Visit note: facade-washing start-up, first meeting

They wash glass office fronts and want to stop hanging people on ropes. They need a tethered six-rotor aircraft that washes windows with a water jet, fed from the ground. Their first crews start next season, so early units must reach users soon. Expect 60 a year.

**Their ground unit is fixed**
- Water reaches the aircraft at 100 bar and 15 l/min; hose thread G1/4, nozzle thread G1/8.
- Power is 400 V DC, 10 A at most, on a 4 mm cable with earth and an M12 power plug.
- Each line is 60 m long. Hanging free, the full hose weighs 6.8 kg and the cable 1.5 kg.

**What they ask for**
- Aircraft and hanging lines together under 25 kg, to stay in the lighter licence class.
- No more than 2.25 m across the turning blades, for fenced pavements.
- Packed for the van: 1.7 m long, 0.9 m wide, 0.8 m high, ready in minutes.
- The jet must leave at least 150 mm ahead of the blades' sweep.
- If ground power fails, at least 4 minutes of flight to come down.
- The pilot must be able to cut all rotors even if the flight computer hangs.
- It works outdoors in its own spray, every working day.
- The crew changes propellers and the backup energy source on site with hand tools.

**Money and making**
They can pay if our build cost stays near 9,000 dollars. We would build it in our own small metal and prototype shop. There is no composite lay-up here, and the tooling budget covers one or two simple moulds at most.

The designer's answer:

## What the lines and the jet demand

I budget 14.2 kg for the aircraft. With 8.3 kg of lines it lifts 22.5 kg, or 221 N: 37 N per rotor.

- **Recoil:** 0.25 kg/s at 141 m/s gives 35 N. Leaning 9° balances it (35/221).
- **Hose:** 67 N hangs 0.29 m behind the centre, or 19 N m. With the jet off, the four front and rear rotors, 0.563 m from the cross axis, correct this by 8.6 N each. The rear pair then gives about 45 N each.
- **Full thrust:** I estimate 74 N per rotor at 1,250 W, twice the hover load.
- **Landing:** I assume 3 g on two legs, 209 N each. The stress this puts in legs and printed fittings has still to be worked out.

## Fitting large propellers into 2.25 m

| Choice | Taken | Alternative | Why it loses |
|---|---|---|---|
| Rotor planes | Motors alternately above and below the arms; 737 mm propellers at 650 mm radius | All in one plane | 30 mm between tips needs a 767 mm radius and a 2.27 m span. Shrinking to 620 mm costs 19% more ideal power. |
| Fold position | Halfway out, at 325 mm | At the body, about 210 mm | The outer arm would be 478 mm long under a pivot 464 mm high: it hits the ground. |
| Fold pivot | Below the tube, folding down | Above the tube, folding up | Thrust would pull on the latch. |
| Jet | Fixed lance, aimed by flying | Powered nozzle head | It adds a drive and wet joints far forward, while the aircraft already moves along the wall. |
| Arm tubes | Aluminium | Carbon | It saves about 0.5 kg of 1.1 kg. We are 2.5 kg under the limit, cannot lay it up and must hold the cost. |

Neighbouring discs overlap by 87 mm in plan, with 122 mm between blade planes. The span is 2 × 650 + 737 = 2,037 mm.

## Arms that thrust holds shut

The tubes are 29.95 mm outside and 27 mm inside. The worst bending is at the side arms' root: 74 N × 490 mm / 895 mm³ = 41 MPa, against about 240 MPa yield.

Each root sits in a milled socket between two decks 36 mm apart. The moment becomes 74 × 513 / 36 = 1,055 N along each deck. Two dowels place the socket, one in a hole and one in a slot, so small differences in spacing do not stop assembly.

At the fold, full thrust makes 74 × 0.325 = 24 N m. It presses the split faces together at least 35 mm above the pivot, with at most 690 N. The latch therefore holds only the arm's weight and downward knocks. It is a sprung hook with a 7° wedge, barred by a thumb screw. Disc springs press phenolic washers at the pivot; I estimate 3.5 N m of friction against 2.5 N m of arm weight, so an unlatched arm should not drop; this is to be tested with wet and worn washers.

## Rotors and power

- **Torque:** hover takes about 400 W per rotor at 2,550 rpm. At 85% efficiency that is 1.3 N m, against 1.5 rated and 2.8 peak. The rear motors reach about 1.6 N m with the jet off, slightly over their rating.
- **Bearings:** direct drive needs no reducer. Two 698 bearings, rated near 0.9 kN static, see 74 N of thrust.
- **Supply:** hover takes 6 × 400 = 2,400 W, or 48 A at 50 V. The converter gives 3,500 W.
- **Bursts:** six motors at full power would want 7.5 kW. The battery helps when the converter sags, and the flight controller holds its current to 140 A.
- **Backup:** 44.4 V × 6 Ah = 266 Wh. Using 80% gives 5.3 minutes.
- **Stop:** a separate radio receiver opens the switches of both feeds without the flight controller.

## A lance long enough to clear the blades

The blades reach 931 mm forward and the nozzle 1,205 mm. Low on the wall, where the lines lie on the ground, 35 N of recoil against the aircraft's own 139 N leans it 14° and carries the blades forward over the lance. A lance 100 mm shorter would then leave only 78 mm; the extra length adds 97 mm at that angle. The lance is 8 × 6 mm stainless tube. Its hoop stress at a 200 bar test is highest at the bore: 20 MPa × (4² + 3²) / (4² − 3²) = 71 MPa.

An aluminium sleeve stiffens the rear 409 mm and leaves 958 mm free. If the 35 N of recoil is taken as a push of fixed direction, which is the safe side, that length buckles at about 71 N; a 6 × 4 mm tube reaches only 26 N by the same sum.

Two cross braces between the legs carry the sleeve. The rear one takes 126 N from the hose, which puts about 60 MPa in its 16 × 14 mm tubes. A ball-bearing swivel lets the inlet follow the hose sideways without twisting the lance.

## What the shop makes at 60 a year

| Pieces | Material | Process and what it asks of the shape |
|---|---|---|
| Arm tubes | 6061-T6 | Sawn, ground to 29.95 mm for 30 mm bores, drilled |
| Legs, braces, skids, sleeve, masts | 6061-T6 | Sawn stock tube; only legs and skids are drilled |
| Root sockets, mount clamps, hinge halves, latches, hubs | 6061-T6 | Milled; inside corners keep the cutter's radius |
| Decks, tray, motor plates, straps | 6061-T6 | Laser-cut flat, 2 to 4 mm |
| Battery cage, sensor bracket | 5052-H32 | Laser-cut and folded; 1.5 mm inside bends |
| Shell | PA12 | Powder-printed and painted |
| Landing-gear fittings | PA12 | Powder-printed; bores 0.35 mm over the tubes |
| Lance, inlet, water fittings | 316 stainless | Sawn, bent or turned, TIG-welded in sockets, passivated |
| Blade bushes, latch pins | 303 stainless | Turned |
| Skid caps | EPDM | Compression moulded: the one simple mould |
| Power board | FR4 | Four-layer circuit board in heavy copper, varnished |

Printing avoids moulds for the shell and five kinds of gear fitting. One hinge half serves both sides of each fold.

**Bought:** motors with controllers, carbon blades, converter, battery, flight controller, radio, stop receiver, radar, camera, antennas, swivel, coupling, nozzle, plugs, bungs, grommets, O-rings and fasteners.

## Keeping spray out and lines slack

Each arm's two power leads and its signal lead run inside the tubes, with slack for the fold. A split silicone bung closes each inner tube at the root. The controllers are potted, and a boot round their leads fills the port to within 0.2 mm all round. The shell overlaps the deck and presses on a foam gasket; two holes in the deck drain and vent the body.

The power cable hangs in a woven grip from an eye under the tray, so its plug carries no weight.

## Build order and site work

1. Fit the root sockets, leg sockets, radio, sensors and cage walls to the lower deck.
2. Add the tray, battery and converter, then legs, braces and skids.
3. Weld and pressure-test the lance, sleeve it and clamp it in the braces.
4. Fit the power board; push in, key and plug the finished arms; close the upper deck.
5. Add the flight controller, shell, battery door and propellers, then the tether.

On site, a propeller comes off whole with four screws. The battery slides out to the rear once its door, held by two thumb screws, is off and its straps and plug are undone.

## Check against the brief

| Target | Verdict |
|---|---|
| Under 25 kg with 60 m lines | Met on the budget, 22.5 kg; to be weighed |
| 2.25 m across the blades | Met, 2.04 m |
| Packed 1.7 × 0.9 × 0.8 m | Met, about 1.63 × 0.79 × 0.68 m |
| Ready in minutes | To be tested |
| Jet 150 mm ahead of the blades | Met: about 270 mm at the orifice with the aircraft level, about 210 mm measured horizontally at the 9° lean while washing, and 78 + 97 = 175 mm at the 14° lean low on the wall |
| 100 bar, 15 l/min | Sized for it; to be proved at 200 bar |
| G1/4, G1/8 and M12 connections | Met: G1/4 male nipple, G1/8 female nozzle holder, M12 power plug rated 630 V and 12 A |
| 400 V, 10 A | Met in hover, 6 A plus losses; at the full 3,500 W it is 8.8 A plus cable and converter losses, which must stay under 500 W together; to be worked out from the cable's cores and tested |
| 4 minutes without ground power | 5.3 minutes calculated; to be tested |
| Independent rotor stop | To be tested; the stop bypasses the flight controller |
| Daily work in spray | To be tested |
| Site changes with hand tools | Met: a 2.5 mm hex key and fresh thread-locker for a propeller's four M3 screws, bare hands for the battery |
| 9,000 dollars | Not costed; stock aluminium tube, flat plates and printed fittings serve it, but bought units and shop hours have to be priced |
| 60 a year, first units next season | Not shown; needs the shop's hours per aircraft and the suppliers' lead times |

**Open before release**
- With full hose there is little or no reserve if a rear motor dies. Before release the hose must hang under the centre, so that four rotors can carry the load at 221 / 4 = 55 N each while the one opposite the dead motor idles, and the flight controller must have landed it so, with little hold on its heading and nobody below.
- The rear motors exceed their rated torque with the jet off. Moving the hose under the centre brings them back to about 1.3 N m; their heating then needs a test.
- About 6 N downward at the nozzle bends the lance for good: 167 MPa, plus about 35 from its own weight, against about 205 MPa yield. A stronger tube or a longer sleeve must be chosen to suit the knocks expected at the wall.
- I estimate the arms' first bending mode near 32 Hz, close to rotor speed when hovering without lines. Balanced blades must keep the excitation low, and the arm tubes need a stiffer section that moves the mode clear of both hover speeds, about 34 Hz without lines and 43 Hz with them.
- Only pivot friction holds the stowed blades. A tie for them isn't in the model yet and must be added.

The gravest of these misses is a safe landing after a rear motor dies. The model's hose still hangs 0.29 m behind the centre. A hanging point under the middle has to be worked out, with a way for the hose from there to the lance that clears the battery, the converter and the braces, keeps its bend radius and leaves it room between the skids on landing.

design.py (build123d, millimetres) builds the pieces and their assembly, and ends with product, the parts list, where each made piece names the folder of its shop programs. Its other words: bodies: what moves as one, the first standing still; joins: how the copies of a body hold; joints: a tree, each at 0 in the pose drawn; stops: copies that meet at the end of a range; springs: their two ends; cables: drawn only; order: each copy with the way it comes from, and how far; show: about six seconds of the product at work; yearly: how many are made in a year; spec: the ratings, loads, sizes and flows of such a product; drives: what moves each axis; tools: tool points with their payload; balances: it walks, flies, swims or balances. Part 1 of 3:

FILE: design.py
"""Tethered facade-washing hexacopter: six folding arms, rotors standing and hanging in turn, one fixed lance along +y."""

from functools import cache
from math import acos, asin, atan2, ceil, cos, degrees, hypot, radians, sin, tan

from build123d import *


CLEAR = {3: 3.4, 4: 4.5, 5: 5.5}  # clearance holes
PITCH = {3: 0.5, 4: 0.7, 5: 0.8}
THIN, THICK = 2, 3
CLINCH_HOLE, INSERT_HOLE, INSERT_L = 4.2, 4, 6
BUTTON_HEAD = {3: (5.7, 1.65), 4: (7.6, 2.2)}  # ISO 7380
CAP_HEAD = {3: (5.5, 3), 4: (7, 4)}  # ISO 4762
SUNK_HEAD = 6.72  # ISO 10642 M3
NUT = {3: (5.5, 2.4, 4), 4: (7, 3.2, 5), 5: (8, 4.7, 6.2)}  # ISO 10511
KEY = {3: 2, 4: 2.5}
DOWEL, DOWEL_Y, DRIVER_HOLE = (3, 6), -12, 8  # ISO 2338
DOWEL_DEPTH, DOWEL_FLOAT, DOWEL_PLAY = 5, 1, 0.05  # in the root socket; the inner dowel's room along its slot, and across it
LEAD_IN = 0.5

# Arms
ARMS, ARM_STEP = range(6), 60
ARM_Z, ROTOR_R, FOLD_R, FOLD_ANGLE = 484, 650, 325, 90
TUBE_STOCK, TUBE_D, TUBE_BORE, TUBE_SEAT, TUBE_OVERHANG = 30, 29.95, 27, 30, 30  # drawn tube is ground to size for its H8 seats
KEY_HOLE, KEY_ROOM, TUBE_PORT = 3.2, 6.5, 18  # the port passes an XT60
BUNG_AT, BUNG_L, BUNG_SQUEEZE, BUNG_HOLES = 12, 8, 1, [(4.5, -3, 3.5), (-4.5, -3, 3.5), (0, 5, 2.5)]  # shuts the tube and grips its leads; y, z, diameter
CAP_D, CAP_H, CAP_EDGE = 30, 8, 5
CAP_PLUG, CAP_PLUG_D, CAP_ROOM_D, CAP_FLOOR = 6, 26.85, 23, 3

# Slit blocks on the tubes: a socket at each root, three clamps at each motor
CLAMP_W, CLAMP_H, CLAMP_T, CLAMP_EDGE, CLAMP_SLIT, CLAMP_BOLT = 44, 36, 8, 1.5, 2, 18.5
ROOT_BOLTS, ROOT_TUBE = (10, 48), 56  # in from the shell's face
ROOT_WAIST, WAIST_R, ROOT_FLOOR, ROOT_PORT = 34, 8.5, 2, 24  # the tube stops on the floor
ROOT_SPAN = ROOT_BOLTS[1] - ROOT_BOLTS[0]
ROOT_FRONT, ROOT_BACK = (ROOT_SPAN + CLAMP_T) / 2, sum(ROOT_BOLTS) / 2 - ROOT_TUBE - ROOT_FLOOR  # the socket's ends, from the middle of its screws

# Fold joint, from its split plane
HINGE_L, HINGE_D, HINGE_FLATS, FLAT_W, HINGE_FLOOR, HINGE_BLEND = 38, 34, 36, 7, 8, 5.5
PIVOT_Z, PIVOT_D, KNUCKLE_R, KNUCKLE_W, FINGER_PLAY = -20, 6, 6, 24, 0.3
SLOT_FLOOR, SLOT_END, SLOT_R, STOP_FROM, STOP_TO = -6.5, -10, 2.7, 8.5, 11.5  # finger gaps and the fold's stop
RELIEF, LAND = 0.3, (13, 15)  # the split faces touch only above these heights, far from the pivot
CHEEK_W, CHEEK_TOP, LATCH_AT, LATCH_PIN_D = 20, 26.5, (-8, 22), 4
PINCH_AT, PINCH_LUG, HINGE_KEY_X = (-33, -20.5), -24.5, -15
LUG_END, WAIST, RIB_FROM, ROOT_BLEND = -28.5, (-28, -18), -14, 3.3  # along the tube; inside corners are left round by the cutter
HINGE_PORT, PORT_Z, PORT_CHAMFER = 20, 1.5, 1
PORT_BUSH, BARB = (23, 1.5, 17.6), 0.4  # the bush's flange, its thickness, and its bore, which passes an XT60
SLIT_W, SLIT_R, SLIT_AT = 1.5, 16, (-27, -29.5)
PIN_PLAY, PIN_FLOAT, PIN_END, GROOVE_PLAY = 0.03, 0.2, 1.6, 0.05
PIVOT_SCREW, PIVOT_THREAD = ((10, 4.5), 25), (5, 9.5)  # ISO 7379: head, shoulder; thread
FOLD_SPRING, FOLD_WASHER, NUT_WASHER = (12.5, 6.2, 1.5), (12, 6.2, 0.5), (11, 5.3, 1)  # 1300 N on the washers give 3.5 N m of friction, against 2.5 of the arm's weight
TAB_EYE = 7.4  # in the nut's washer, round the pinch screw's head
LATCH_CLIP = (3.2, 7, 0.6)  # DIN 6799: groove, outside, thickness
LATCH_PIN = (LATCH_PIN_D, CHEEK_W, (6.5, 1.2), LATCH_CLIP)  # hole, grip, head, clip
LATCH_W, LATCH_PLAY, LATCH_BORE, LATCH_TAIL, LATCH_TAIL_R, LATCH_TIP = 12, 0.2, 4.1, (-32, 24), 1, 40
LATCH_EYE, LATCH_TOE, LATCH_TOP, LEVER_T, LATCH_CORNER = 4.4, 17.8, 30, 3, 1.8
HOOK_ROOF, HOOK_TOP, HOOK_TIP, HOOK_RAMP, HOOK_WEDGE = 26, 32.5, 19, (13.5, 22), 7  # the flank is a self-locking wedge that takes up 0.2 either way
LOCK_X, LOCK_SCREW, LOCK_KNOB, LOCK_TURNS = -17, (4, 15), (12, 3), 5  # screwed down, it draws the fold tight and bars the latch
SPRING_X, SPRING_SEAT_D, SPRING_SEATS = -26, 8.5, (16, 28.5)
SPRING_D, SPRING_WIRE, SPRING_COILS, SPRING_FREE = 8, 0.8, 4.5, 17  # 11 N as fitted, 4 N at the lever's tip

# Motor mount, from the motor's axis
MOUNT_CLAMPS, MOUNT_SEAT, MOUNT_T = (20, -20, -108), 16, 4  # along the tube, up to the plate, the plate's thickness
PLATE_R, PLATE_W, PLATE_TAIL, BACK_R, BACK_WINDOW = 33, 48, -118, 31, (25, 42)
ESC_X, ESC_SIZE, ESC_SCREWS, ESC_PORT_X = -78, (72, 32, 12), [(-96, 12), (-52, -12)], -72
ESC_BOOT, PHASE_Z = (17.6, 7), 2  # the controller's leads are potted in; its boot fills the port in plate and tube
MOTOR_D, MOTOR_H, MOTOR_BASE, MOTOR_PILOT, MOTOR_PCD, SHAFT_D = 76, 32, (44, 6), 22, 32, 8
BELL_FROM, BELL_TOP, BELL_WALL, BELL_BOSS = 6.5, 29.5, 1.2, 28
STATOR_D, STATOR_Z, STATOR_TEETH, MAGNETS = 66, (9.5, 24), 24, 28
BEARING, BEARING_RING, BEARINGS_Z = (19, 6), 11.5, (3, 19)  # 698

# Propeller
PROP_D, BLADE_PIVOT, ROOT_R, ROOT_T, ROOT_NECK = 737, 24, 10, 5, 14
HUB_L, HUB_END_W, HUB_T, HUB_BLOCK, HUB_BLOCK_R, HUB_PCD, HUB_SINK = 66, 16, 6, 26, 3, 18, (6, 5)
BUSH_D, BUSH_BORE, BUSH_EDGE, BLADE_BORE, WASHER_D, WASHER_T, BLADE_PLAY = 6.75, 4.2, 0.3, 7, 18, 0.5, 0.15
O_RING, O_GROOVE = (10, 1.5), (11.5, 2, 1.05)  # presses the blade between its washers, squeezed 20%; groove's middle diameter, width, depth
BLADE_L = PROP_D / 2 - BLADE_PIVOT
BLADE_ROWS = [  # from the pivot, leading edge, trailing edge, pitch angle, thickness, edge thickness, camber
    (ROOT_NECK, -ROOT_R, ROOT_R, 0, ROOT_T, ROOT_T, 0),
    (20, -10, 10.3, 1, ROOT_T, 4.6, 0),
    (33, -12, 14, 10, 4.8, 2.6, 0.3),
    (52, -16, 25, 19, 4.5, 1.2, 1.1),
    (75, -19, 33, 21, 4.4, 0.9, 1.8),
    (105, -20, 34, 19, 4.3, 0.9, 2),
    (150, -18, 30, 15.5, 4, 0.9, 1.8),
    (205, -15, 23, 12.5, 3.3, 0.9, 1.4),
    (260, -11, 18, 10, 2.7, 0.9, 1),
    (306, -7, 14, 9, 2.2, 0.9, 0.7),
    (332, -3, 11, 8, 1.7, 0.9, 0.4),
    (BLADE_L, 2, 9, 8, 1.3, 0.9, 0.1),
]
BLADE_HEADINGS = (10, -33, 115, 87, 29, 67)

# Body
BODY_X, BODY_Y, BOSS_W, BOSS_END, NOSE_END, NOSE_ROOT = 120, 165, 58, 205, 166, 38
BODY_CORNER, BODY_BLEND, SHELL_RIM, SHELL_TOP, SHELL_WALL, SHELL_EDGE = 8, 10, 458, 512, 2, 6
SPINE_ROWS = [(-BODY_Y, 535), (-80, 537), (20, 536), (90, 530), (152, 517)]  # y, height
SPINE_FOOT, SPINE_W, SPINE_LEAN, SPINE_EDGE = 500, 104, 22, 7
DECK_INSET, LEDGE_INSET, LEDGE_T, GASKET_T, GASKET_SQUEEZE = 2.5, 6, 3, 2, 0.6
SEAL_W, SEAL_T, SEAL_BORE, SEAL_FOOT, ARM_NOTCH, NOTCH_FLARE = 40, 6, 28.4, -16.5, 37, 5  # the shell's flared notch wedges onto the collar and squeezes it onto the tube by 39%
SEAL_GAP = ROOT_BOLTS[0] - CLAMP_T / 2 - SHELL_WALL
RIM_LEAD_IN = (1, 4)  # eases the shell over the decks
DRAINS = [(0, 150), (0, -150)]  # the shell sheds spray from above and aside; the body breathes and drains below
SHELL_SCREWS = [(sx * x, sy * y) for x, y in ((109, 76), (48, 154)) for sx in (1, -1) for sy in (1, -1)]
SHELL_BOSS_D, SHELL_BOSS_H = 9, 10
UPPER_X, UPPER_Y, LOBE_W = 92, 140, 43
UPPER_WINDOWS = [(0, 62, 44, 30), (0, -62, 44, 30), (0, -112, 56, 36), (0, 110, 56, 32), (62, 55, 40, 64), (-62, 55, 40, 64), (62, -55, 40, 64), (-62, -55, 40, 64)]
WINDOW, WINDOW_LAP, WINDOW_T = (74, 20), 3, 2
DECK_TOP = ARM_Z - CLAMP_H / 2
DECK_Z, UPPER_Z = DECK_TOP - THIN, ARM_Z + CLAMP_H / 2

# Antennas
MASTS = [(102, 116), (83, 162)]
MAST_D, MAST_BORE, MAST_LENGTHS, MAST_SEAT = 8, 6, (38, 143), 8.1
PAD_D, PAD_TOP, FOOT_D, FOOT_T, FOOT_BOSS, FOOT_H, FOOT_FLOOR, FOOT_SCREW = 29, 518, 26, 3, 12, 17, 5, 9.2
DISH_D, DISH_H, PUCK_D, PUCK_H, ANTENNA_SOCKET, ANTENNA_LEAD = 86, 20, 42, 12, 10, 2.5

# Landing gear
TRACK, LEG_Y, SPLAY, SKID_L = 536, 105, 20, 526
LEG_D, LEG_BORE, LEG_L, LEG_FROM, LEG_HOLE = 20, 17.6, 450, 12.5, 17.5
BRACE_D, BRACE_BORE, BRACE_L, BRACE_Z, BRACE_FROM = 16, 14, 168, 213, 13
FIT_PLAY, FIT_D, SOCKET_D, EAR, EAR_SLIT, EAR_AT = 0.35, 25.5, 21, (11, 10), 2.5, 15.5
TEE_L, TEE_H, LEG_SOCKET_L, RING_L, BRACE_SOCKET, CROSS_SIZE = 36, 44, 31, 22, (15.5, 42), (76, 38)
FLANGE_T, FLANGE_LOBE, FLANGE_BOLTS = 8, 5.5, [(-30, 0), (2.5, 19), (2.5, -19)]
SHELF_BOLT, SHELF_T = -27, 8
SKID_CAP_D, SKID_CAP_L, SKID_CAP_EDGE, SKID_CAP_LIP, SKID_CAP_BORE = 40, 54, 10, (15, 3), 19.4
SKID_Z = SKID_CAP_D / 2

# Tray, cage and what they carry
TRAY_Z, TRAY_X, TRAY_Y, WING_X, WING_Y, WING_SLOT = 300, 150, 118, 176, 88, (146, 16, 80)
CAGE_HALF, CAGE_W, SHEET_T, BEND_R, CAGE_LIP, CAGE_LIP_W, CAGE_BOLTS = 80, 156, 1.5, 1.5, 16, 124, (50, 70)
VENT_W, VENT_PITCH, VENT_COUNT, VENT_FIRST, VENT_X, VENT_Z, CAGE_PORT_Z = 7, 16, 10, -124, 69, (15, 85), 25
DOOR_SHOULDER = 12  # passes under the leg sockets' screws
TRAY_TOP = TRAY_Z + THIN
CAGE_H = DECK_Z - TRAY_TOP
LEAD_R, LEAD_ANGLE, FEED_LEAD, LEAD_PITCH = 111, 30, 6.5, 10
GROMMET, GROMMET_LIP = (16, 34, 3), 2  # the hole passes a feed plug, and the split grommet then closes round its leads
CAGE_GROMMET, CAGE_MOUTH = (24, 28, 15), 22  # hole, flange, bore; it stays on the battery's leads and slides out with them
DOOR_TAB, DOOR_SLOT, DOOR_GAP, DOOR_KNOB, DOOR_TILT = (30, 16, 3), 3, 0.5, (12, 2.5, 6, 5), 25  # tab's place, width, length; DIN 464 M3: head, collar
BATTERY, BATTERY_Y, BATTERY_PAD, PAD_Y, BELT_X, BELT = (76, 126, 102), -4, (70, 30, 12), 35, 20, (20, 1.5)
BATTERY_PLUG = (-116, 370, 22)  # x, z, half its length
CONVERTER, CONVERTER_Y, CONVERTER_HOLES, CONVERTER_LUG, CONVERTER_GAP = (147, 92, 37), 54, (88, 100), 3, 6
TETHER_PORT, TETHER_THREAD, TETHER_PLUG, TETHER_GLAND = (-30, -10), (12, 1, 9), (16, 34), 14  # y, z on the converter; M12 power plug, IEC 61076-2-111
OUTPUT_Z = -16  # where the converter's potted leads leave it
EARTH_AT, EARTH_STUD, EARTH_TAG = (-112, CONVERTER_Y), (3, 8), (7, 0.8, 12)  # the tag's width, thickness and reach
EYE_AT, EYE_DROP, EYE_R, EYE_WIRE, EYE_SHANK, GRIP_TOP, GRIP_L = (50, -55), 11, 7.5, 4, 9, 258, 46  # beside the battery

# Avionics
BOARD_AF, BOARD_T, BOARD_Z, BOARD_HOLE, BOARD_HOLE_R = 136, 2, 476, 3.2, 60
BOARD_HOLE_ANGLES = (90, 150, 270, 330)
XT60, XT60_R, XT60_POLES, AS150, AS150_R, AS150_POLES = (15.5, 8.2), 59.5, 7.2, (32, 13.5), 58, 20
XT60_HOLE, AS150_HOLE, AS150_L, PLUG_GRIP = 2.7, 6, (-5, 8, 18, 32), 0.04  # from the pins: the socket's back, floor and mouth, the plug's back
SMALL_PLUGS = {"converter": (0, 20, -44), "battery": (180, 20, -44), "switch": (0, 16, 51), "radio": (180, 16, 51), "stop": (180, 6, 51), "radar": (180, -4, 51)}  # the board's half; along and across its feed
PILOT, DAMPER, DAMPERS_AT = (44, 70, 16), (10, 6), (15, 28)
PILOT_SOCKETS, PILOT_SOCKET, PILOT_SOCKET_Z = (-7, -1, 5, 11, 17), (5, 3, 4), 7  # along each end
ANTENNA_X, ANTENNA_Z = -14, (3, 10)  # the antennas' sockets, in front
RADIO, RADIO_Y, RADIO_SCREW = (60, 40, 14), -116, 22
RECEIVER, RECEIVER_X = (36, 24, 12), 10
AERIALS, AERIAL, AERIAL_STUD = [(-20, -148), (20, -148)], (26, 7), 9  # under the deck, where they see the pilot
BRACKET, BRACKET_Y, BRACKET_BOLTS, SENSOR_PORT = (78, 16, 33), 135, (28, 10), 6
RADAR, RADAR_X, RADAR_SCREW, CAMERA, CAMERA_X, CAMERA_SCREW = (44, 21, 26), -15, 16, (22, 14, 22), 25, 7
SWITCH_AT, SWITCH_D, SWITCH_HOLE, SWITCH_THREAD, SWITCH_L = (-30, 102), 10, 10.3, 12, 18

# Lance, along +y from the rear brace
LANCE_PITCH, LANCE_D, LANCE_BORE, LANCE_L = 1, 8, 6, 1311  # keeps the jet 150 ahead of the blades at a 14 degree lean
SLEEVE_FROM, SLEEVE_L, WELD_SOCKET, WELD_PLAY = -57, 409, 8, 0.1
UNION_FLANGE, UNION_FLATS, UNION_SPIGOT, UNION_D, GUIDE_L, GUIDE_BORE = 8, (17, 6), 26, 17.35, 12, 8.2
SWIVEL_D, SWIVEL_L, SWIVEL_STEM = 21, (28, 18), (12, 12)  # body and spindle; on landing the inlet swings aside, so that the hose keeps its bend radius
INLET_D, INLET_BORE, INLET_R, INLET_BEND, INLET_RUN, INLET_DROP = 12, 8, 25, 86, 27, 92
NIPPLE_D, NIPPLE_BODY, NIPPLE_FLATS, NIPPLE_THREAD, NIPPLE_RELIEF = 19, 16, (17, 8), 11, (11, 3)
HOLDER_D, HOLDER_L, HOLDER_THREAD, HOLDER_DRILLED, HOLDER_NECK, HOLDER_TAPER, HOLDER_FLATS = 14, 30, 9, 13, 11, 3, (12, 19)
G14, G18 = (13.157, 1.337), (9.728, 0.907)  # ISO 228 G1/4 and G1/8
G14_RING, G18_RING = (17, 13.5, 1.5), (13.5, 10, 1)  # DIN 7603
G18_CORE, COUPLING_L, NOZZLE_L, NOZZLE_THREAD, ORIFICE = 8.8, 40, 15, 8, 1.6

UP = (Align.CENTER, Align.CENTER, Align.MIN)
DOWN = (Align.CENTER, Align.CENTER, Align.MAX)


def polar(angle, r, across=0):
    """The point r out along a ray, and `across` to its left."""
    a = radians(angle)
    return r * cos(a) - across * sin(a), r * sin(a) + across * cos(a)


def quartered(corners):
    """A whole outline from the corners of its first quadrant."""
    half = [*corners, *[(-x, y, r) for x, y, r in corners[::-1]]]
    return [*half, *[(x, -y, r) for x, y, r in half[::-1]]]


def outline(corners):
    """A face through corners (u, v) or (u, v, radius)."""
    with BuildSketch() as face:
        Polygon(*[c[:2] for c in corners], align=None)
        for radius in sorted({c[2] for c in corners if len(c) > 2}):
            spots = [Vector(c[:2]) for c in corners if c[2:] == (radius,)]
            fillet([v for v in face.vertices() if any((Vector(v) - spot).length < 1e-6 for spot in spots)], radius)
    return face.sketch


def turned(corners):
    """A solid of revolution about z through corners (radius, z)."""
    with BuildPart() as part:
        with BuildSketch(Plane.XZ):
            add(outline(corners))
        revolve(axis=Axis.Z)
    return part.part


def plate(sketch, thickness):
    with BuildPart() as part:
        extrude(sketch, thickness, dir=(0, 0, 1))
    return part.part


def tube(d, bore, length, holes=()):
    """A tube along x; holes are (x, way, diameter, through both walls)."""
    with BuildPart() as part:
        with BuildSketch(Plane.YZ):
            Circle(d / 2)
            Circle(bore / 2, mode=Mode.SUBTRACT)
        extrude(amount=length)
        for x, way, hole, both in holes:
            with BuildSketch(Plane((x, 0, 0), z_dir=way)):
                Circle(hole / 2)
            extrude(amount=d, both=both, mode=Mode.SUBTRACT)
    return part.part


def boss_end(k):
    return BOSS_END if k % 3 else NOSE_END


def leg_x(z):
    return TRACK / 2 - (z - SKID_Z) * tan(radians(SPLAY))


def root_holes():
    return [polar(k * ARM_STEP, boss_end(k) - d, s * CLAMP_BOLT) for k in ARMS for d in ROOT_BOLTS for s in (1, -1)]


def key_holes():
    return [polar(k * ARM_STEP, boss_end(k) - ROOT_BOLTS[1]) for k in ARMS]


def dowel_holes():
    return [polar(k * ARM_STEP, boss_end(k) - d, DOWEL_Y) for k in ARMS for d in ROOT_BOLTS]


def cage_holes():
    return [polar(a, CAGE_BOLTS[1], s * CAGE_BOLTS[0]) for a in (0, 90, 180) for s in (1, -1)]


def flange_holes():
    return [(sx * (leg_x(DECK_Z) + x), sx * (sy * LEG_Y + y)) for sx in (1, -1) for sy in (1, -1) for x, y in FLANGE_BOLTS]


DOOR_HOLES = [(s * CAGE_BOLTS[0], CAGE_BOLTS[1] - 2 * CAGE_HALF) for s in (1, -1)]
BOARD_HOLES = [polar(a, BOARD_HOLE_R) for a in BOARD_HOLE_ANGLES]
LEAD_HOLES = [Location(polar(LEAD_ANGLE + a, LEAD_R), LEAD_ANGLE + a) for a in (0, 180)]
LEAD_Y = LEAD_R * sin(radians(LEAD_ANGLE))
SHELF_HOLES = [(sx * (leg_x(TRAY_Z) + SHELF_BOLT), sy * LEG_Y) for sx in (1, -1) for sy in (1, -1)]
CONVERTER_POSTS = [(sx * CONVERTER_HOLES[0] / 2, CONVERTER_Y + sy * CONVERTER_HOLES[1] / 2) for sx in (1, -1) for sy in (1, -1)]
BRACKET_HOLES = [(s * BRACKET_BOLTS[0], BRACKET_Y - BRACKET_BOLTS[1]) for s in (1, -1)]
RADIO_HOLES = [(s * RADIO_SCREW, RADIO_Y) for s in (1, -1)]
SENSOR_HOLES = [x + s * d for x, d in ((RADAR_X, RADAR_SCREW), (CAMERA_X, CAMERA_SCREW)) for s in (1, -1)]
MOUNT_HOLES = [(x, s * CLAMP_BOLT) for x in MOUNT_CLAMPS for s in (1, -1)]
MOTOR_HOLES = [polar(a, MOTOR_PCD / 2) for a in (45, 135, 225, 315)]
HUB_HOLES = [polar(a, HUB_PCD / 2) for a in (45, 135, 225, 315)]
BLADE_PIVOTS = [(BLADE_PIVOT, 0), (-BLADE_PIVOT, 0)]
FOOT_HOLES = [(0, FOOT_SCREW), (0, -FOOT_SCREW)]


# ---------------------------------------------------------------- body


def body_corners(x, y, width, end, nose, nose_root, corner, blend):
    """A rectangle with a boss toward each of the six arms."""
    a, w = radians(ARM_STEP), width / 2
    side = polar(ARM_STEP, (x - w * sin(a)) / cos(a), -w)
    front = polar(ARM_STEP, (y - w * cos(a)) / sin(a), w)
    tips = [(*polar(ARM_STEP, end, s * w), corner) for s in (-1, 1)]
    return quartered([(nose, w, corner), (x, nose_root, blend), (*side, blend), *tips, (*front, blend)])


@cache
def body_plan(inset=0):
    with BuildSketch() as plan:
        add(outline(body_corners(BODY_X, BODY_Y, BOSS_W, BOSS_END, NOSE_END, NOSE_ROOT, BODY_CORNER, BODY_BLEND)))
        if inset:
            offset(amount=-inset)
    return plan.sketch


def shell_body(wall):
    """The shell's outside, or with a wall the room in it."""
    with BuildPart() as spine:
        for y, top in SPINE_ROWS:
            foot, top = SPINE_W / 2 - wall, top - wall
            crown = foot - (top - SPINE_FOOT) * tan(radians(SPINE_LEAN))
            y += wall * {SPINE_ROWS[0][0]: 1, SPINE_ROWS[-1][0]: -1}.get(y, 0)
            with BuildSketch(Plane.XZ.offset(-y)):
                add(outline([(-foot, SPINE_FOOT), (foot, SPINE_FOOT), (crown, top, SPINE_EDGE - wall), (-crown, top, SPINE_EDGE - wall)]))
        loft()
        ends = spine.faces().filter_by(Plane.XZ).edges()
        fillet([e for e in ends if e.center().Z > SPINE_FOOT + 1 and e.center().Y < 0], SHELL_WALL + 1 - wall)
    with BuildPart() as body:
        with BuildSketch(Plane.XY.offset(SHELL_RIM - wall)):
            add(body_plan(wall))
        extrude(amount=SHELL_TOP - SHELL_RIM)
        fillet(body.edges().group_by(Axis.Z)[-1], SHELL_EDGE - wall)
        if wall:
            for rise, inset in ((0, wall - RIM_LEAD_IN[0]), (RIM_LEAD_IN[1], wall)):
                with BuildSketch(Plane.XY.offset(SHELL_RIM + rise)):
                    add(body_plan(inset))
            loft(ruled=True)
        add(spine.part)
    return body.part


def shell_ledge():
    """The ledge that squeezes the gasket by 30%, and the bosses that stand on the deck"""
    ledge_z = DECK_TOP + GASKET_T - GASKET_SQUEEZE
    ways = [(0 if x > 0 else 180) if abs(x) > abs(y) else (90 if y > 0 else 270) for x, y in SHELL_SCREWS]
    with BuildPart() as ledge:
        with BuildSketch(Plane.XY.offset(ledge_z)):
            add(body_plan(SHELL_WALL / 2))
            add(body_plan(LEDGE_INSET), mode=Mode.SUBTRACT)
            with Locations(*[Location(polar(k * ARM_STEP, boss_end(k) - SHELL_WALL - SEAL_GAP), k * ARM_STEP) for k in ARMS]):
                Rectangle(2 * SEAL_GAP + 1, CLAMP_W + 3, mode=Mode.SUBTRACT)
        extrude(amount=LEDGE_T)
        with BuildSketch(Plane.XY.offset(ledge_z)):
            with Locations(*[Location(spot, way) for spot, way in zip(SHELL_SCREWS, ways)]):
                Rectangle(LEDGE_INSET + SHELL_BOSS_D / 2 - 1, SHELL_BOSS_D - 3, align=(Align.MIN, Align.CENTER))
        extrude(amount=SHELL_BOSS_H - 2)
        with Locations(*[(x, y, DECK_TOP) for x, y in SHELL_SCREWS]):
            Cylinder(SHELL_BOSS_D / 2, SHELL_BOSS_H, align=UP)
            Cylinder(INSERT_HOLE / 2, INSERT_L + 2, align=UP, mode=Mode.SUBTRACT)
    return ledge.part


def arch(wide, foot):
    """Round over the tube, and flaring down to `foot`."""
    x, y = polar(NOTCH_FLARE, wide / 2)
    low = x + (y - foot) * tan(radians(NOTCH_FLARE))
    with BuildSketch() as face:
        with BuildLine():
            ThreePointArc((x, y), (0, wide / 2), (-x, y))
            Polyline((-x, y), (-low, foot), (low, foot), (x, y))
        make_face()
    return face.sketch


def shell_openings():
    with BuildPart() as openings:
        faces = [Plane((*polar(k * ARM_STEP, boss_end(k)), ARM_Z), x_dir=(*polar(k * ARM_STEP, 0, 1), 0), z_dir=(*polar(k * ARM_STEP, 1), 0)) for k in ARMS]
        with BuildSketch(*faces):
            add(arch(ARM_NOTCH, SHELL_RIM - ARM_Z - 1))
        extrude(amount=SHELL_WALL + 1, both=True)
        with BuildSketch(Plane.XZ.offset(-BODY_Y)):  # sensor window
            with Locations((0, ARM_Z)):
                RectangleRounded(*WINDOW, 4)
        extrude(amount=SHELL_WALL + 1, both=True)
        with Locations(*[(sx * BODY_X, sy * LEG_Y, DECK_Z) for sx in (1, -1) for sy in (1, -1)]):
            Box(LEG_D, FIT_D, LEG_D, align=DOWN)  # the rim clears the leg sockets
        with Locations(*[(x, y, PAD_TOP) for x, y in MASTS]):
            Cylinder(MAST_D / 2, PAD_TOP - SHELL_TOP + SHELL_EDGE, align=DOWN)
            with Locations(*FOOT_HOLES):
                Cylinder(INSERT_HOLE / 2, INSERT_L + 1, align=DOWN)
    return openings.part


def make_shell():
    with BuildPart() as shell:
        add(shell_body(0))
        with Locations(*[(x, y, SHELL_TOP - SHELL_WALL - 1) for x, y in MASTS]):
            Cylinder(PAD_D / 2, PAD_TOP - SHELL_TOP + SHELL_WALL + 1, align=UP)
        add(shell_body(SHELL_WALL), mode=Mode.SUBTRACT)
        add(shell_ledge())
        add(shell_openings(), mode=Mode.SUBTRACT)
    return shell.part


def lower_deck_flat():
    with BuildSketch() as flat:
        add(body_plan(DECK_INSET))
        for d, spots in ((CLEAR[3], root_holes() + cage_holes() + SHELL_SCREWS + BRACKET_HOLES + RADIO_HOLES + DRAINS), (CLEAR[4], flange_holes()),
                         (CLINCH_HOLE, BOARD_HOLES + DOOR_HOLES), (SWITCH_HOLE, [SWITCH_AT, *AERIALS])):
            with Locations(*spots):
                Circle(d / 2, mode=Mode.SUBTRACT)
        with Locations(*LEAD_HOLES):
            RectangleRounded(*GROMMET, mode=Mode.SUBTRACT)
    return flat.sketch


def make_lower_deck():
    with BuildPart() as deck:
        extrude(lower_deck_flat(), THIN, dir=(0, 0, 1))
        with Locations(*[Pos(x, y) * Rot(180, 0, 0) for x, y in RADIO_HOLES]):
            CounterSinkHole(CLEAR[3] / 2, SUNK_HEAD / 2, counter_sink_angle=90)  # the cage's door swings under these screws
        with Locations(*dowel_holes()):
            Hole(DOWEL[0] / 2)
    return deck.part


def upper_deck_flat():
    short = ROOT_BOLTS[0] - CLAMP_T / 2
    with BuildSketch() as flat:
        add(outline(body_corners(UPPER_X, UPPER_Y, LOBE_W, BOSS_END - short, NOSE_END - short, LOBE_W / 2 + 8, 3, BODY_BLEND)))
        for d, spots in ((CLEAR[3], root_holes()), (KEY_ROOM, key_holes())):
            with Locations(*spots):
                Circle(d / 2, mode=Mode.SUBTRACT)
        for x, y, w, h in UPPER_WINDOWS:
            with Locations((x, y)):
                RectangleRounded(w, h, 8, mode=Mode.SUBTRACT)
    return flat.sketch


def make_upper_deck():
    return plate(upper_deck_flat(), THICK)


def gasket_flat():
    with BuildSketch() as flat:
        add(body_plan(DECK_INSET))
        add(body_plan(LEDGE_INSET), mode=Mode.SUBTRACT)
    return flat.sketch


def make_gasket():
    return plate(gasket_flat(), GASKET_T)


def arm_seal_flat():
    with BuildSketch() as flat:
        add(arch(SEAL_W, SEAL_FOOT))
        Circle(SEAL_BORE / 2, mode=Mode.SUBTRACT)
    return flat.sketch


def make_arm_seal():
    return plate(arm_seal_flat(), SEAL_T)


def window_flat():
    with BuildSketch() as flat:
        RectangleRounded(WINDOW[0] + 2 * WINDOW_LAP, WINDOW[1] + 2 * WINDOW_LAP, 4)
    return flat.sketch


def make_window():
    return plate(window_flat(), WINDOW_T)


def mast_foot_profile():
    return [(MAST_BORE / 2 + LEAD_IN, 0), (FOOT_D / 2, 0), (FOOT_D / 2, FOOT_T - LEAD_IN), (FOOT_D / 2 - LEAD_IN, FOOT_T), (FOOT_BOSS / 2, FOOT_T), (FOOT_BOSS / 2, FOOT_H - LEAD_IN),
            (FOOT_BOSS / 2 - LEAD_IN, FOOT_H), (MAST_SEAT / 2 + LEAD_IN, FOOT_H), (MAST_SEAT / 2, FOOT_H - LEAD_IN), (MAST_SEAT / 2, FOOT_FLOOR), (MAST_BORE / 2, FOOT_FLOOR),
            (MAST_BORE / 2, LEAD_IN)]


def make_mast_foot():
    with BuildPart() as foot:
        add(turned(mast_foot_profile()))
        with Locations(*FOOT_HOLES):
            Cylinder(CLEAR[3] / 2, FOOT_T, align=UP, mode=Mode.SUBTRACT)
    return foot.part


def make_short_mast():
    return tube(MAST_D, MAST_BORE, MAST_LENGTHS[0])


def make_long_mast():
    return tube(MAST_D, MAST_BORE, MAST_LENGTHS[1])


def board_corners():
    return [polar(15 + 30 * k, BOARD_AF / 2 / cos(radians(15))) for k in range(12)]


def make_power_board():
    with BuildPart() as board:
        extrude(outline(board_corners()), BOARD_T)
        with Locations(*BOARD_HOLES):
            Cylinder(BOARD_HOLE / 2, BOARD_T, align=UP, mode=Mode.SUBTRACT)
        with Locations(*[polar(k * ARM_STEP, XT60_R, s * XT60_POLES / 2) for k in ARMS for s in (1, -1)]):
            Cylinder(XT60_HOLE / 2, BOARD_T, align=UP, mode=Mode.SUBTRACT)
        with Locations(*[polar(LEAD_ANGLE + turn, AS150_R, s * AS150_POLES / 2) for turn in (0, 180) for s in (1, -1)]):
            Cylinder(AS150_HOLE / 2, BOARD_T, align=UP, mode=Mode.SUBTRACT)
    return board.part


def make_sensor_bracket():
    w, foot, high = BRACKET
    with BuildPart() as bracket:
        with BuildSketch(Plane.YZ):
            add(outline([(-foot, 0), (0, 0, BEND_R + SHEET_T), (0, high), (-SHEET_T, high), (-SHEET_T, SHEET_T, BEND_R), (-foot, SHEET_T)]))
        extrude(amount=w / 2, both=True)
        with Locations(*[(x, y - BRACKET_Y) for x, y in BRACKET_HOLES]):
            Cylinder(CLINCH_HOLE / 2, SHEET_T, align=UP, mode=Mode.SUBTRACT)
        with BuildSketch(Plane.XZ):
            with Locations(*[(x, CLAMP_H / 2) for x in SENSOR_HOLES]):
                Circle(CLEAR[3] / 2)
            with Locations((RADAR_X, CLAMP_H / 2), (CAMERA_X, CLAMP_H / 2)):
                Circle(SENSOR_PORT / 2)
        extrude(amount=SHEET_T, mode=Mode.SUBTRACT)
    return bracket.part


# ---------------------------------------------------------------- arms


def clamp_section(top):
    with BuildSketch() as section:
        with Locations((0, (top - CLAMP_H / 2) / 2)):
            RectangleRounded(CLAMP_W, top + CLAMP_H / 2, CLAMP_EDGE)
    return section.sketch


def dowel_slot():
    with BuildSketch() as slot:
        with Locations((-ROOT_SPAN / 2, DOWEL_Y)):
            SlotCenterToCenter(DOWEL_FLOAT, DOWEL[0] + DOWEL_PLAY)
    return slot.sketch


def make_root_socket():
    """It hands the arm's moment to the two decks as shear. The upper deck's screws pass its upper half and hold in the lower.
    The outer dowel places it by a reamed hole, and the inner one sets its heading by a slot along the arm."""
    seat, port, floor = TUBE_SEAT / 2, ROOT_PORT / 2, ROOT_BACK + ROOT_FLOOR
    with BuildPart() as socket:
        with BuildSketch(Plane.YZ.offset(ROOT_BACK)):
            add(clamp_section(CLAMP_H / 2))
        extrude(amount=ROOT_FRONT - ROOT_BACK)
        with Locations(Plane.YZ):
            add(turned([(0, ROOT_BACK), (port + LEAD_IN, ROOT_BACK), (port, ROOT_BACK + LEAD_IN), (port, floor), (seat, floor), (seat, ROOT_FRONT - LEAD_IN), (seat + LEAD_IN, ROOT_FRONT), (0, ROOT_FRONT)]), mode=Mode.SUBTRACT)
        Box(-2 * ROOT_BACK, CLAMP_W, CLAMP_SLIT, align=(Align.CENTER, Align.MIN, Align.CENTER), mode=Mode.SUBTRACT)
        with BuildSketch():
            with GridLocations(0, ROOT_WAIST + 2 * WAIST_R, 1, 2):
                SlotOverall(ROOT_SPAN - CLAMP_T, 2 * WAIST_R)
        extrude(amount=CLAMP_H, both=True, mode=Mode.SUBTRACT)
        with GridLocations(ROOT_SPAN, 2 * CLAMP_BOLT, 2, 2):
            Cylinder(CLEAR[3] / 2, CLAMP_H, align=UP, mode=Mode.SUBTRACT)
            Cylinder(3 / 2, CLAMP_H, mode=Mode.SUBTRACT)
        with Locations((-ROOT_SPAN / 2, 0)):
            Cylinder(3 / 2, CLAMP_H, align=UP, mode=Mode.SUBTRACT)
        with BuildSketch(Plane.XY.offset(-CLAMP_H / 2)):
            add(dowel_slot())
            with Locations((ROOT_SPAN / 2, DOWEL_Y)):
                Circle(DOWEL[0] / 2)
        extrude(amount=DOWEL_DEPTH, mode=Mode.SUBTRACT)
        chamfer(socket.edges(Select.LAST).group_by(Axis.Z)[0], LEAD_IN)
    return socket.part


def make_mount_clamp():
    """The motor plate lies on +z. The screws pass through from the back and hold in the plate, so that the drive lifts off whole."""
    with BuildPart() as clamp:
        with BuildSketch(Plane.YZ):
            add(clamp_section(MOUNT_SEAT))
            Circle(TUBE_SEAT / 2, mode=Mode.SUBTRACT)
        extrude(amount=CLAMP_T / 2, both=True)
        chamfer([e for e in clamp.edges().filter_by(GeomType.CIRCLE) if e.radius > CLAMP_EDGE + 1], LEAD_IN)
        Box(CLAMP_T, CLAMP_W, CLAMP_SLIT, align=(Align.CENTER, Align.MIN, Align.CENTER), mode=Mode.SUBTRACT)
        with GridLocations(0, 2 * CLAMP_BOLT, 1, 2):
            Cylinder(CLEAR[3] / 2, CLAMP_H, mode=Mode.SUBTRACT)
        Cylinder(3 / 2, CLAMP_H, align=DOWN, mode=Mode.SUBTRACT)
    return clamp.part


def inner_tube_sizes(end):
    length = FOLD_R - HINGE_FLOOR - end + ROOT_TUBE
    return length, [(ROOT_TUBE - ROOT_BOLTS[1], (0, 0, 1), KEY_HOLE, False), (length + HINGE_FLOOR + HINGE_KEY_X, (0, 1, 0), KEY_HOLE, False)]


def outer_tube_sizes():
    motor = ROTOR_R - FOLD_R - HINGE_FLOOR
    return motor + TUBE_OVERHANG, [(-HINGE_KEY_X - HINGE_FLOOR, (0, 1, 0), KEY_HOLE, True), (motor + ESC_PORT_X, (0, 0, 1), TUBE_PORT, False), (motor + MOUNT_CLAMPS[1], (0, 0, -1), KEY_HOLE, False)]


def make_side_tube():
    return tube(TUBE_D, TUBE_BORE, *inner_tube_sizes(NOSE_END))


def make_corner_tube():
    return tube(TUBE_D, TUBE_BORE, *inner_tube_sizes(BOSS_END))


def make_outer_tube():
    return tube(TUBE_D, TUBE_BORE, *outer_tube_sizes())


def arm_cap_profile():
    r = CAP_PLUG_D / 2
    return [(0, CAP_H), (CAP_D / 2, CAP_H, CAP_EDGE), (CAP_D / 2, 0), (r, 0), (r, LEAD_IN - CAP_PLUG), (r - LEAD_IN, -CAP_PLUG),
            (CAP_ROOM_D / 2, -CAP_PLUG), (CAP_ROOM_D / 2, CAP_H - CAP_FLOOR), (0, CAP_H - CAP_FLOOR)]


def make_arm_cap():
    return turned(arm_cap_profile())


def hinge_section():
    """Across the tube: a round body with a flat at each side, a rib above for the latch and one below for the knuckle."""
    corner = (HINGE_FLATS / 2, FLAT_W / 2)
    touch = polar(degrees(atan2(corner[1], corner[0]) + acos(HINGE_D / 2 / hypot(*corner))), HINGE_D / 2)
    with BuildSketch() as section:
        Circle(HINGE_D / 2)
        Rectangle(CHEEK_W, CHEEK_TOP, align=(Align.CENTER, Align.MIN))
        Rectangle(KNUCKLE_W, STOP_TO - PIVOT_Z, align=(Align.CENTER, Align.MAX))
        fillet([v for v in section.vertices() if abs(hypot(v.X, v.Y) - HINGE_D / 2) < 0.01 and abs(v.Y) > 1], HINGE_BLEND)
        Polygon(*[(x, y) for x, y, _ in quartered([(*corner, 0), (*touch, 0)])], align=None)
    return section.sketch


def hinge_side():
    """Along the tube: cheek, split face, knuckle, the stop that ends the fold, and the pinch lug."""
    r, root = HINGE_D / 2, (-RELIEF, KNUCKLE_R + 0.8)
    touch = polar(degrees(atan2(root[1], root[0]) - acos(KNUCKLE_R / hypot(*root))), KNUCKLE_R)
    with BuildSketch() as side:
        add(outline([(-HINGE_L, r), (-HINGE_L, PINCH_LUG, 3), (LUG_END, PINCH_LUG, 3), (WAIST[0], -r, ROOT_BLEND), (WAIST[1], -r, ROOT_BLEND), (RIB_FROM, PIVOT_Z - STOP_TO, 2),
                     (-STOP_TO, PIVOT_Z - STOP_TO), (-STOP_FROM, PIVOT_Z - STOP_FROM), (1 - STOP_FROM, PIVOT_Z - KNUCKLE_R, 3.2), (0, PIVOT_Z - KNUCKLE_R),
                     (touch[0], PIVOT_Z + touch[1]), (root[0], PIVOT_Z + root[1], ROOT_BLEND), (-RELIEF, LAND[0], ROOT_BLEND), (0, LAND[1]), (0, CHEEK_TOP, 2), (RIB_FROM, CHEEK_TOP, 4), (WAIST[1], r, ROOT_BLEND)]))
        with Locations((0, PIVOT_Z)):
            Circle(KNUCKLE_R)
    return side.sketch


def finger_slots():
    """The two gaps that take the other half's fingers and the friction washers, as (y from, y to)."""
    finger, washer = KNUCKLE_W / 4, FOLD_WASHER[2] / 2
    return [(-finger - washer, FINGER_PLAY / 2), (finger - washer, HINGE_D)]


def make_hinge_half():
    """Both halves of a fold are this piece; the tube enters from -x."""
    with BuildPart() as half:
        with BuildSketch(Plane.YZ.offset(-HINGE_L)):
            add(hinge_section())
        extrude(amount=HINGE_L + KNUCKLE_R + 1)
        with BuildSketch(Plane.XZ):
            add(hinge_side())
        extrude(amount=HINGE_D, both=True, mode=Mode.INTERSECT)
        seat, port = TUBE_SEAT / 2, HINGE_PORT / 2
        with Locations(Plane.YZ):
            add(turned([(0, -HINGE_L), (seat + LEAD_IN, -HINGE_L), (seat, LEAD_IN - HINGE_L), (seat, -HINGE_FLOOR), (0, -HINGE_FLOOR)]), mode=Mode.SUBTRACT)
            with Locations((0, PORT_Z)):
                add(turned([(0, -HINGE_FLOOR), (port, -HINGE_FLOOR), (port, -PORT_CHAMFER), (port + PORT_CHAMFER, 0), (0, 0)]), mode=Mode.SUBTRACT)
        with BuildSketch(Plane.YZ.offset(SLOT_FLOOR)):
            for a, b in finger_slots():
                add(outline([(a, -HINGE_D), (b, -HINGE_D), (b, SLOT_END, SLOT_R), (a, SLOT_END, SLOT_R)]))
        extrude(amount=3 * KNUCKLE_R, mode=Mode.SUBTRACT)
        with Locations((0, 0, HINGE_D / 2)):
            Box(2 * HINGE_L, LATCH_W + LATCH_PLAY, HINGE_D, align=UP, mode=Mode.SUBTRACT)
        with Locations((SPRING_X, 0, SPRING_SEATS[0])):
            Cylinder(SPRING_SEAT_D / 2, 2, align=UP, mode=Mode.SUBTRACT)
        with BuildSketch(Plane.XZ):
            for at, d in (((0, PIVOT_Z), PIVOT_D), (LATCH_AT, LATCH_PIN_D), (PINCH_AT, 4)):
                with Locations(at):
                    Circle(d / 2)
        extrude(amount=HINGE_D, both=True, mode=Mode.SUBTRACT)
        with BuildSketch(Plane.XZ):
            with Locations(PINCH_AT):
                Circle(CLEAR[4] / 2)
            with Locations((HINGE_KEY_X, 0)):
                Circle(3 / 2)
        extrude(amount=-HINGE_D, mode=Mode.SUBTRACT)
        with BuildSketch(Plane.XZ):
            with Locations((SLIT_AT[0] - HINGE_L / 2, SLIT_AT[1])):
                SlotCenterToCenter(HINGE_L, 2 * SLIT_R)
        extrude(amount=SLIT_W / 2, both=True, mode=Mode.SUBTRACT)
    return half.part


def latch_side():
    """Tail over the spring, eye, the toe that it rests on when the arm is folded, the hook with its wedge and ramp, and the finger lever."""
    eye, lever = LATCH_AT[0] - LATCH_EYE, LATCH_TOP - LEVER_T
    flank = [((LATCH_PIN_D - PIN_PLAY) / 2 / cos(radians(HOOK_WEDGE)) - LATCH_AT[0] + (LATCH_AT[1] - z) * tan(radians(HOOK_WEDGE)), z) for z in (HOOK_ROOF, HOOK_TIP)]
    return outline([(*LATCH_TAIL, LATCH_TAIL_R), (eye, LATCH_TAIL[1], LATCH_CORNER), (eye, LATCH_TOE, LATCH_EYE - 0.2), (-0.5, LATCH_TOE, 0.5), (2, HOOK_ROOF, LATCH_CORNER),
                    (*flank[0], LATCH_CORNER), (*flank[1], 0.5), (HOOK_RAMP[0], HOOK_TIP, 0.5), (HOOK_RAMP[1], lever - 1, 5), (LATCH_TIP, lever, 1), (LATCH_TIP, LATCH_TOP, 1),
                    (HOOK_RAMP[1], LATCH_TOP, 5), (HOOK_RAMP[0], HOOK_TOP, 5), (-2, HOOK_TOP, 5), (LATCH_AT[0], LATCH_TOP, 5), (LATCH_TAIL[0], LATCH_TOP, 2)])


def make_latch():
    with BuildPart() as latch:
        with BuildSketch(Plane.XZ):
            add(latch_side())
            with Locations(LATCH_AT):
                Circle(LATCH_BORE / 2, mode=Mode.SUBTRACT)
        extrude(amount=LATCH_W / 2, both=True)
        with Locations((SPRING_X, 0, SPRING_SEATS[1])):
            Cylinder(SPRING_SEAT_D / 2, LATCH_W, align=DOWN, mode=Mode.SUBTRACT)
        with Locations((LOCK_X, 0, LATCH_TOP)):
            Hole(LOCK_SCREW[0] / 2)
    return latch.part


def make_latch_spring():
    with BuildPart() as spring:
        with BuildSketch():
            Circle(SPRING_D / 2)
            Circle(SPRING_D / 2 - SPRING_WIRE, mode=Mode.SUBTRACT)
        extrude(amount=SPRING_SEATS[1] - SPRING_SEATS[0])
    return spring.part


def pin_profile(hole, wide, head, clip):
    """Along z from under the head: shank, the clip's groove, and a lead-in."""
    r, groove, grip = (hole - PIN_PLAY) / 2, clip[0] / 2, wide + PIN_FLOAT
    shoulder = grip + clip[2] + GROOVE_PLAY
    return [(0, -head[1]), (head[0] / 2, -head[1]), (head[0] / 2, 0), (r, 0), (r, grip), (groove, grip), (groove, shoulder), (r, shoulder),
            (r, shoulder + PIN_END - LEAD_IN), (r - LEAD_IN, shoulder + PIN_END), (0, shoulder + PIN_END)]


def fold_washer_flat():
    with BuildSketch() as flat:
        Circle(FOLD_WASHER[0] / 2)
        Circle(FOLD_WASHER[1] / 2, mode=Mode.SUBTRACT)
    return flat.sketch


def make_fold_washer():
    return plate(fold_washer_flat(), FOLD_WASHER[2])


def hinge_washer_flat():
    """A tab washer, from the pivot. Its eye lies round the inner half's pinch screw, so the outer half rubs on it and cannot turn the nut."""
    wide, bore, _ = NUT_WASHER
    eye = Vector(PINCH_AT[0], PIVOT_Z - PINCH_AT[1])
    with BuildSketch() as flat:
        SlotCenterPoint(eye / 2, eye, wide)
        Circle(bore / 2, mode=Mode.SUBTRACT)
        with Locations(eye):
            Circle(TAB_EYE / 2, mode=Mode.SUBTRACT)
    return flat.sketch


def make_hinge_washer():
    return plate(hinge_washer_flat(), NUT_WASHER[2])

def make_latch_pin():
    return turned(pin_profile(*LATCH_PIN))


def motor_plate_flat():
    with BuildSketch() as flat:
        add(outline([(0, -PLATE_W / 2), (0, PLATE_W / 2), (PLATE_TAIL, PLATE_W / 2, 6), (PLATE_TAIL, -PLATE_W / 2, 6)]))
        Circle(PLATE_R)
        fillet([v for v in flat.vertices() if -PLATE_R < v.X < 0 and abs(abs(v.Y) - PLATE_W / 2) < 0.01], 10)
        for d, spots in ((MOTOR_PILOT + 0.2, [(0, 0)]), (CLEAR[4], MOTOR_HOLES), (TUBE_PORT, [(ESC_PORT_X, 0)])):
            with Locations(*spots):
                Circle(d / 2, mode=Mode.SUBTRACT)
    return flat.sketch


def make_motor_plate():
    with BuildPart() as mount:
        extrude(motor_plate_flat(), MOUNT_T, dir=(0, 0, 1))
        with Locations(*MOUNT_HOLES):
            Hole(3 / 2)
        with Locations(*ESC_SCREWS):
            Hole(CLEAR[3] / 2)
    return mount.part


def back_plate_flat():
    with BuildSketch() as flat:
        Circle(BACK_R)
        RectangleRounded(*BACK_WINDOW, 10, mode=Mode.SUBTRACT)
        with Locations(*MOUNT_HOLES[:4], (MOUNT_CLAMPS[1], 0)):
            Circle(CLEAR[3] / 2, mode=Mode.SUBTRACT)
    return flat.sketch


def make_back_plate():
    return plate(back_plate_flat(), THIN)


# ---------------------------------------------------------------- propellers

BLADE_GAP = ROOT_T + 2 * WASHER_T + BLADE_PLAY


def hub_plan():
    return outline(quartered([(HUB_L / 2, HUB_END_W / 2, 6), (HUB_BLOCK / 2 + 2, HUB_BLOCK / 2, 10)]))


def hub_block():
    return outline(quartered([(HUB_BLOCK / 2, HUB_BLOCK / 2, HUB_BLOCK_R)]))


def make_hub():
    with BuildPart() as hub:
        extrude(hub_plan(), HUB_T)
        extrude(hub_block(), HUB_T + BLADE_GAP)
        with Locations(*[(x, y, HUB_T + BLADE_GAP) for x, y in HUB_HOLES]):
            CounterBoreHole(CLEAR[3] / 2, HUB_SINK[0] / 2, HUB_SINK[1])
        with Locations(*BLADE_PIVOTS):
            Hole(4 / 2)
        with BuildSketch(Plane.XY.offset(HUB_T)):
            with Locations(*BLADE_PIVOTS):
                Circle((O_GROOVE[0] + O_GROOVE[1]) / 2)
                Circle((O_GROOVE[0] - O_GROOVE[1]) / 2, mode=Mode.SUBTRACT)
        extrude(amount=-O_GROOVE[2], mode=Mode.SUBTRACT)
        Hole(SHAFT_D / 2)
        Cone(SHAFT_D / 2 + LEAD_IN, SHAFT_D / 2, LEAD_IN, align=UP, mode=Mode.SUBTRACT)
    return hub.part


def strap_flat():
    """The hub's screws pass through it, so that a propeller comes off in one piece."""
    with BuildSketch() as flat:
        add(hub_plan())
        for d, spots in ((BUSH_BORE, BLADE_PIVOTS), (HUB_SINK[0], HUB_HOLES)):
            with Locations(*spots):
                Circle(d / 2, mode=Mode.SUBTRACT)
    return flat.sketch


def make_strap():
    return plate(strap_flat(), THICK)


def make_blade_bush():
    r = BUSH_D / 2
    return turned([(BUSH_BORE / 2, 0), (r, 0), (r, BLADE_GAP - BUSH_EDGE), (r - BUSH_EDGE, BLADE_GAP), (BUSH_BORE / 2, BLADE_GAP)])


def washer_flat():
    with BuildSketch() as flat:
        Circle(WASHER_D / 2)
        Circle(BLADE_BORE / 2, mode=Mode.SUBTRACT)
    return flat.sketch


def make_blade_washer():
    return plate(washer_flat(), WASHER_T)


def aerofoil(row, side):
    """Points (y, z) from the leading to the trailing edge: side 1 is the back, -1 the face, 0 the camber line."""
    _, lead, trail, angle, thick, edge, camber = row
    points = []
    for u in (0, 0.03, 0.09, 0.2, 0.36, 0.55, 0.78, 1):
        y = lead + u * (trail - lead)
        half = (edge + (thick - edge) * u**0.6 * (1 - u) / 0.347) / 2
        points.append((y, -y * tan(radians(angle)) + 4 * camber * u * (1 - u) + side * half))
    return points


@cache
def make_clockwise_blade():
    """Along +x from its pivot, leading edge toward -y."""
    with BuildPart() as blade:
        for row in BLADE_ROWS:
            back, face = aerofoil(row, 1), aerofoil(row, -1)
            steps = [(y - row[1]) / (row[2] - row[1]) for y, _ in back]
            edges = [Edge.make_spline([Vector(*p) for p in back], parameters=steps), Edge.make_line(back[-1], face[-1]),
                     Edge.make_spline([Vector(*p) for p in face], parameters=steps), Edge.make_line(face[0], back[0])]
            with BuildSketch(Plane.YZ.offset(row[0])):
                add(Face(Wire(edges)))
        loft()
        with BuildSketch():
            Circle(ROOT_R)
            Rectangle(ROOT_NECK, 2 * ROOT_R, align=(Align.MIN, Align.CENTER))
            Circle(BLADE_BORE / 2, mode=Mode.SUBTRACT)
        extrude(amount=ROOT_T / 2, both=True)
    return blade.part


def make_anticlockwise_blade():
    with BuildPart() as blade:
        add(make_clockwise_blade())
        mirror(about=Plane.XZ, mode=Mode.REPLACE)
    return blade.part


# ---------------------------------------------------------------- landing gear, tray and cage

LEG_AXIS = Plane((0, 0, 0), x_dir=(cos(radians(SPLAY)), 0, sin(radians(SPLAY))), z_dir=(-sin(radians(SPLAY)), 0, cos(radians(SPLAY))))
LEG_TOP = (DECK_Z - SKID_Z) / cos(radians(SPLAY)) - LEG_FROM - LEG_L  # from the leg's end to the deck


def leg_holes():
    return [(x, (0, 1, 0), CLEAR[3], True) for x in (LEG_HOLE, LEG_L - LEG_HOLE)]


def skid_holes():
    return [(SKID_L / 2 + s * LEG_Y, (0, 1, 0), CLEAR[3], True) for s in (1, -1)]


def make_leg():
    return tube(LEG_D, LEG_BORE, LEG_L, leg_holes())


def make_skid():
    return tube(LEG_D, LEG_BORE, SKID_L, skid_holes())


def make_brace():
    return tube(BRACE_D, BRACE_BORE, BRACE_L)


def seat(d, start, end, both=False):
    """The room for a tube along z, with a lead-in at `end` or at both ends."""
    r, way = (d + FIT_PLAY) / 2, LEAD_IN if end > start else -LEAD_IN
    first = [(r + LEAD_IN, start), (r, start + way)] if both else [(r, start)]
    return turned([(0, start), *first, (r, end - way), (r + LEAD_IN, end), (0, end)])


def pinch_ring(length):
    """A collar about z with ears on +x, before it is bored and slit."""
    with BuildPart() as ring:
        Cylinder(FIT_D / 2, length)
        with BuildSketch(Plane.XZ):
            add(outline([(LEG_D / 2, -EAR[1] / 2 - 3), (EAR_AT + EAR[1] / 2 - 1, -EAR[1] / 2, 3), (EAR_AT + EAR[1] / 2 - 1, EAR[1] / 2, 3), (LEG_D / 2, EAR[1] / 2 + 3)]))
        extrude(amount=EAR[0] / 2, both=True)
    return ring.part


def pinch_cut(length):
    with BuildPart() as cut:
        add(seat(LEG_D, -length / 2, length / 2, both=True))
        Box(FIT_D, EAR_SLIT, length, align=(Align.MIN, Align.CENTER, Align.CENTER))
        with Locations((EAR_AT, 0, 0)):
            Cylinder(CLEAR[3] / 2, FIT_D, rotation=(90, 0, 0))
    return cut.part


def make_leg_socket():
    """From the point where the leg's axis meets the deck."""
    mouth, bolt = -LEG_TOP - LEG_SOCKET_L, -LEG_TOP - LEG_HOLE
    with BuildPart() as socket:
        with Locations(LEG_AXIS):
            with Locations((0, 0, mouth)):
                Cylinder(FIT_D / 2, 2 * LEG_SOCKET_L, align=UP)
            with Locations((0, 0, bolt)):
                Cylinder(4, FIT_D + 0.5, rotation=(90, 0, 0))
        with BuildSketch(Plane.XZ):  # rib
            Polygon((FLANGE_BOLTS[0][0] + FLANGE_LOBE, -FLANGE_T), (0, mouth + 6), (0, -FLANGE_T), align=None)
        extrude(amount=2, both=True)
        split(bisect_by=Plane.XY.offset(-1), keep=Keep.BOTTOM)
        with BuildSketch():
            Polygon(*FLANGE_BOLTS, align=None)
            offset(amount=FLANGE_LOBE)
        extrude(amount=-FLANGE_T)
        with Locations(*FLANGE_BOLTS):
            Cylinder(CLEAR[4] / 2, FLANGE_T, align=DOWN, mode=Mode.SUBTRACT)
        with Locations(LEG_AXIS):
            add(seat(LEG_D, -LEG_TOP, mouth), mode=Mode.SUBTRACT)
            with Locations((0, 0, bolt)):
                Cylinder(CLEAR[3] / 2, 2 * FIT_D, rotation=(90, 0, 0), mode=Mode.SUBTRACT)
    return socket.part


def make_skid_tee():
    """The skid along y, the leg along z."""
    bolt = LEG_FROM + LEG_HOLE
    with BuildPart() as tee:
        Cylinder(FIT_D / 2, TEE_L, rotation=(90, 0, 0))
        Cylinder(FIT_D / 2 - 0.25, TEE_H, align=UP)
        Cylinder(4, FIT_D + 0.5, rotation=(0, 90, 0))
        with Locations((0, 0, bolt)):
            Cylinder(4, FIT_D + 0.5, rotation=(90, 0, 0))
            Cylinder(CLEAR[3] / 2, 2 * FIT_D, rotation=(90, 0, 0), mode=Mode.SUBTRACT)
        Cylinder(CLEAR[3] / 2, 2 * FIT_D, rotation=(0, 90, 0), mode=Mode.SUBTRACT)
        add(seat(LEG_D, LEG_FROM, TEE_H), mode=Mode.SUBTRACT)
        add(seat(LEG_D, -TEE_L / 2, TEE_L / 2, both=True), rotation=(90, 0, 0), mode=Mode.SUBTRACT)
    return tee.part


def make_brace_end():
    """From the point where the brace's axis meets the leg's."""
    with BuildPart() as end:
        with Locations(LEG_AXIS):
            add(pinch_ring(RING_L + 8))
        Cylinder(SOCKET_D / 2, BRACE_SOCKET[1], rotation=(0, -90, 0), align=UP)
        add(seat(BRACE_D, *BRACE_SOCKET), rotation=(0, -90, 0), mode=Mode.SUBTRACT)
        with Locations(LEG_AXIS):
            add(pinch_cut(RING_L + 8), mode=Mode.SUBTRACT)
    return end.part


def make_tray_clamp():
    """From the point where the leg's axis meets the tray's underside."""
    with BuildPart() as clamp:
        with Locations(LEG_AXIS):
            add(pinch_ring(RING_L + 4))
        with BuildSketch():
            with Locations((SHELF_BOLT / 2 - 3, 0)):
                RectangleRounded(-SHELF_BOLT + 10, LEG_D, 6)
            with Locations((SHELF_BOLT, 0)):
                Circle(CLEAR[4] / 2, mode=Mode.SUBTRACT)
        extrude(amount=-SHELF_T)
        with Locations(LEG_AXIS):
            add(pinch_cut(RING_L + 4), mode=Mode.SUBTRACT)
    return clamp.part


CROSS_AXIS = Plane((0, 0, 0), x_dir=(0, 0, 1), z_dir=(0, 1, 0))


def make_lance_cross():
    """Half braces along x, the lance's sleeve along y."""
    with BuildPart() as cross:
        with Locations(CROSS_AXIS):
            add(pinch_ring(CROSS_SIZE[1]))
        Cylinder(SOCKET_D / 2, CROSS_SIZE[0], rotation=(0, 90, 0))
        for turn in (90, -90):
            add(seat(BRACE_D, BRACE_FROM, CROSS_SIZE[0] / 2), rotation=(0, turn, 0), mode=Mode.SUBTRACT)
        with Locations(CROSS_AXIS):
            add(pinch_cut(CROSS_SIZE[1]), mode=Mode.SUBTRACT)
    return cross.part
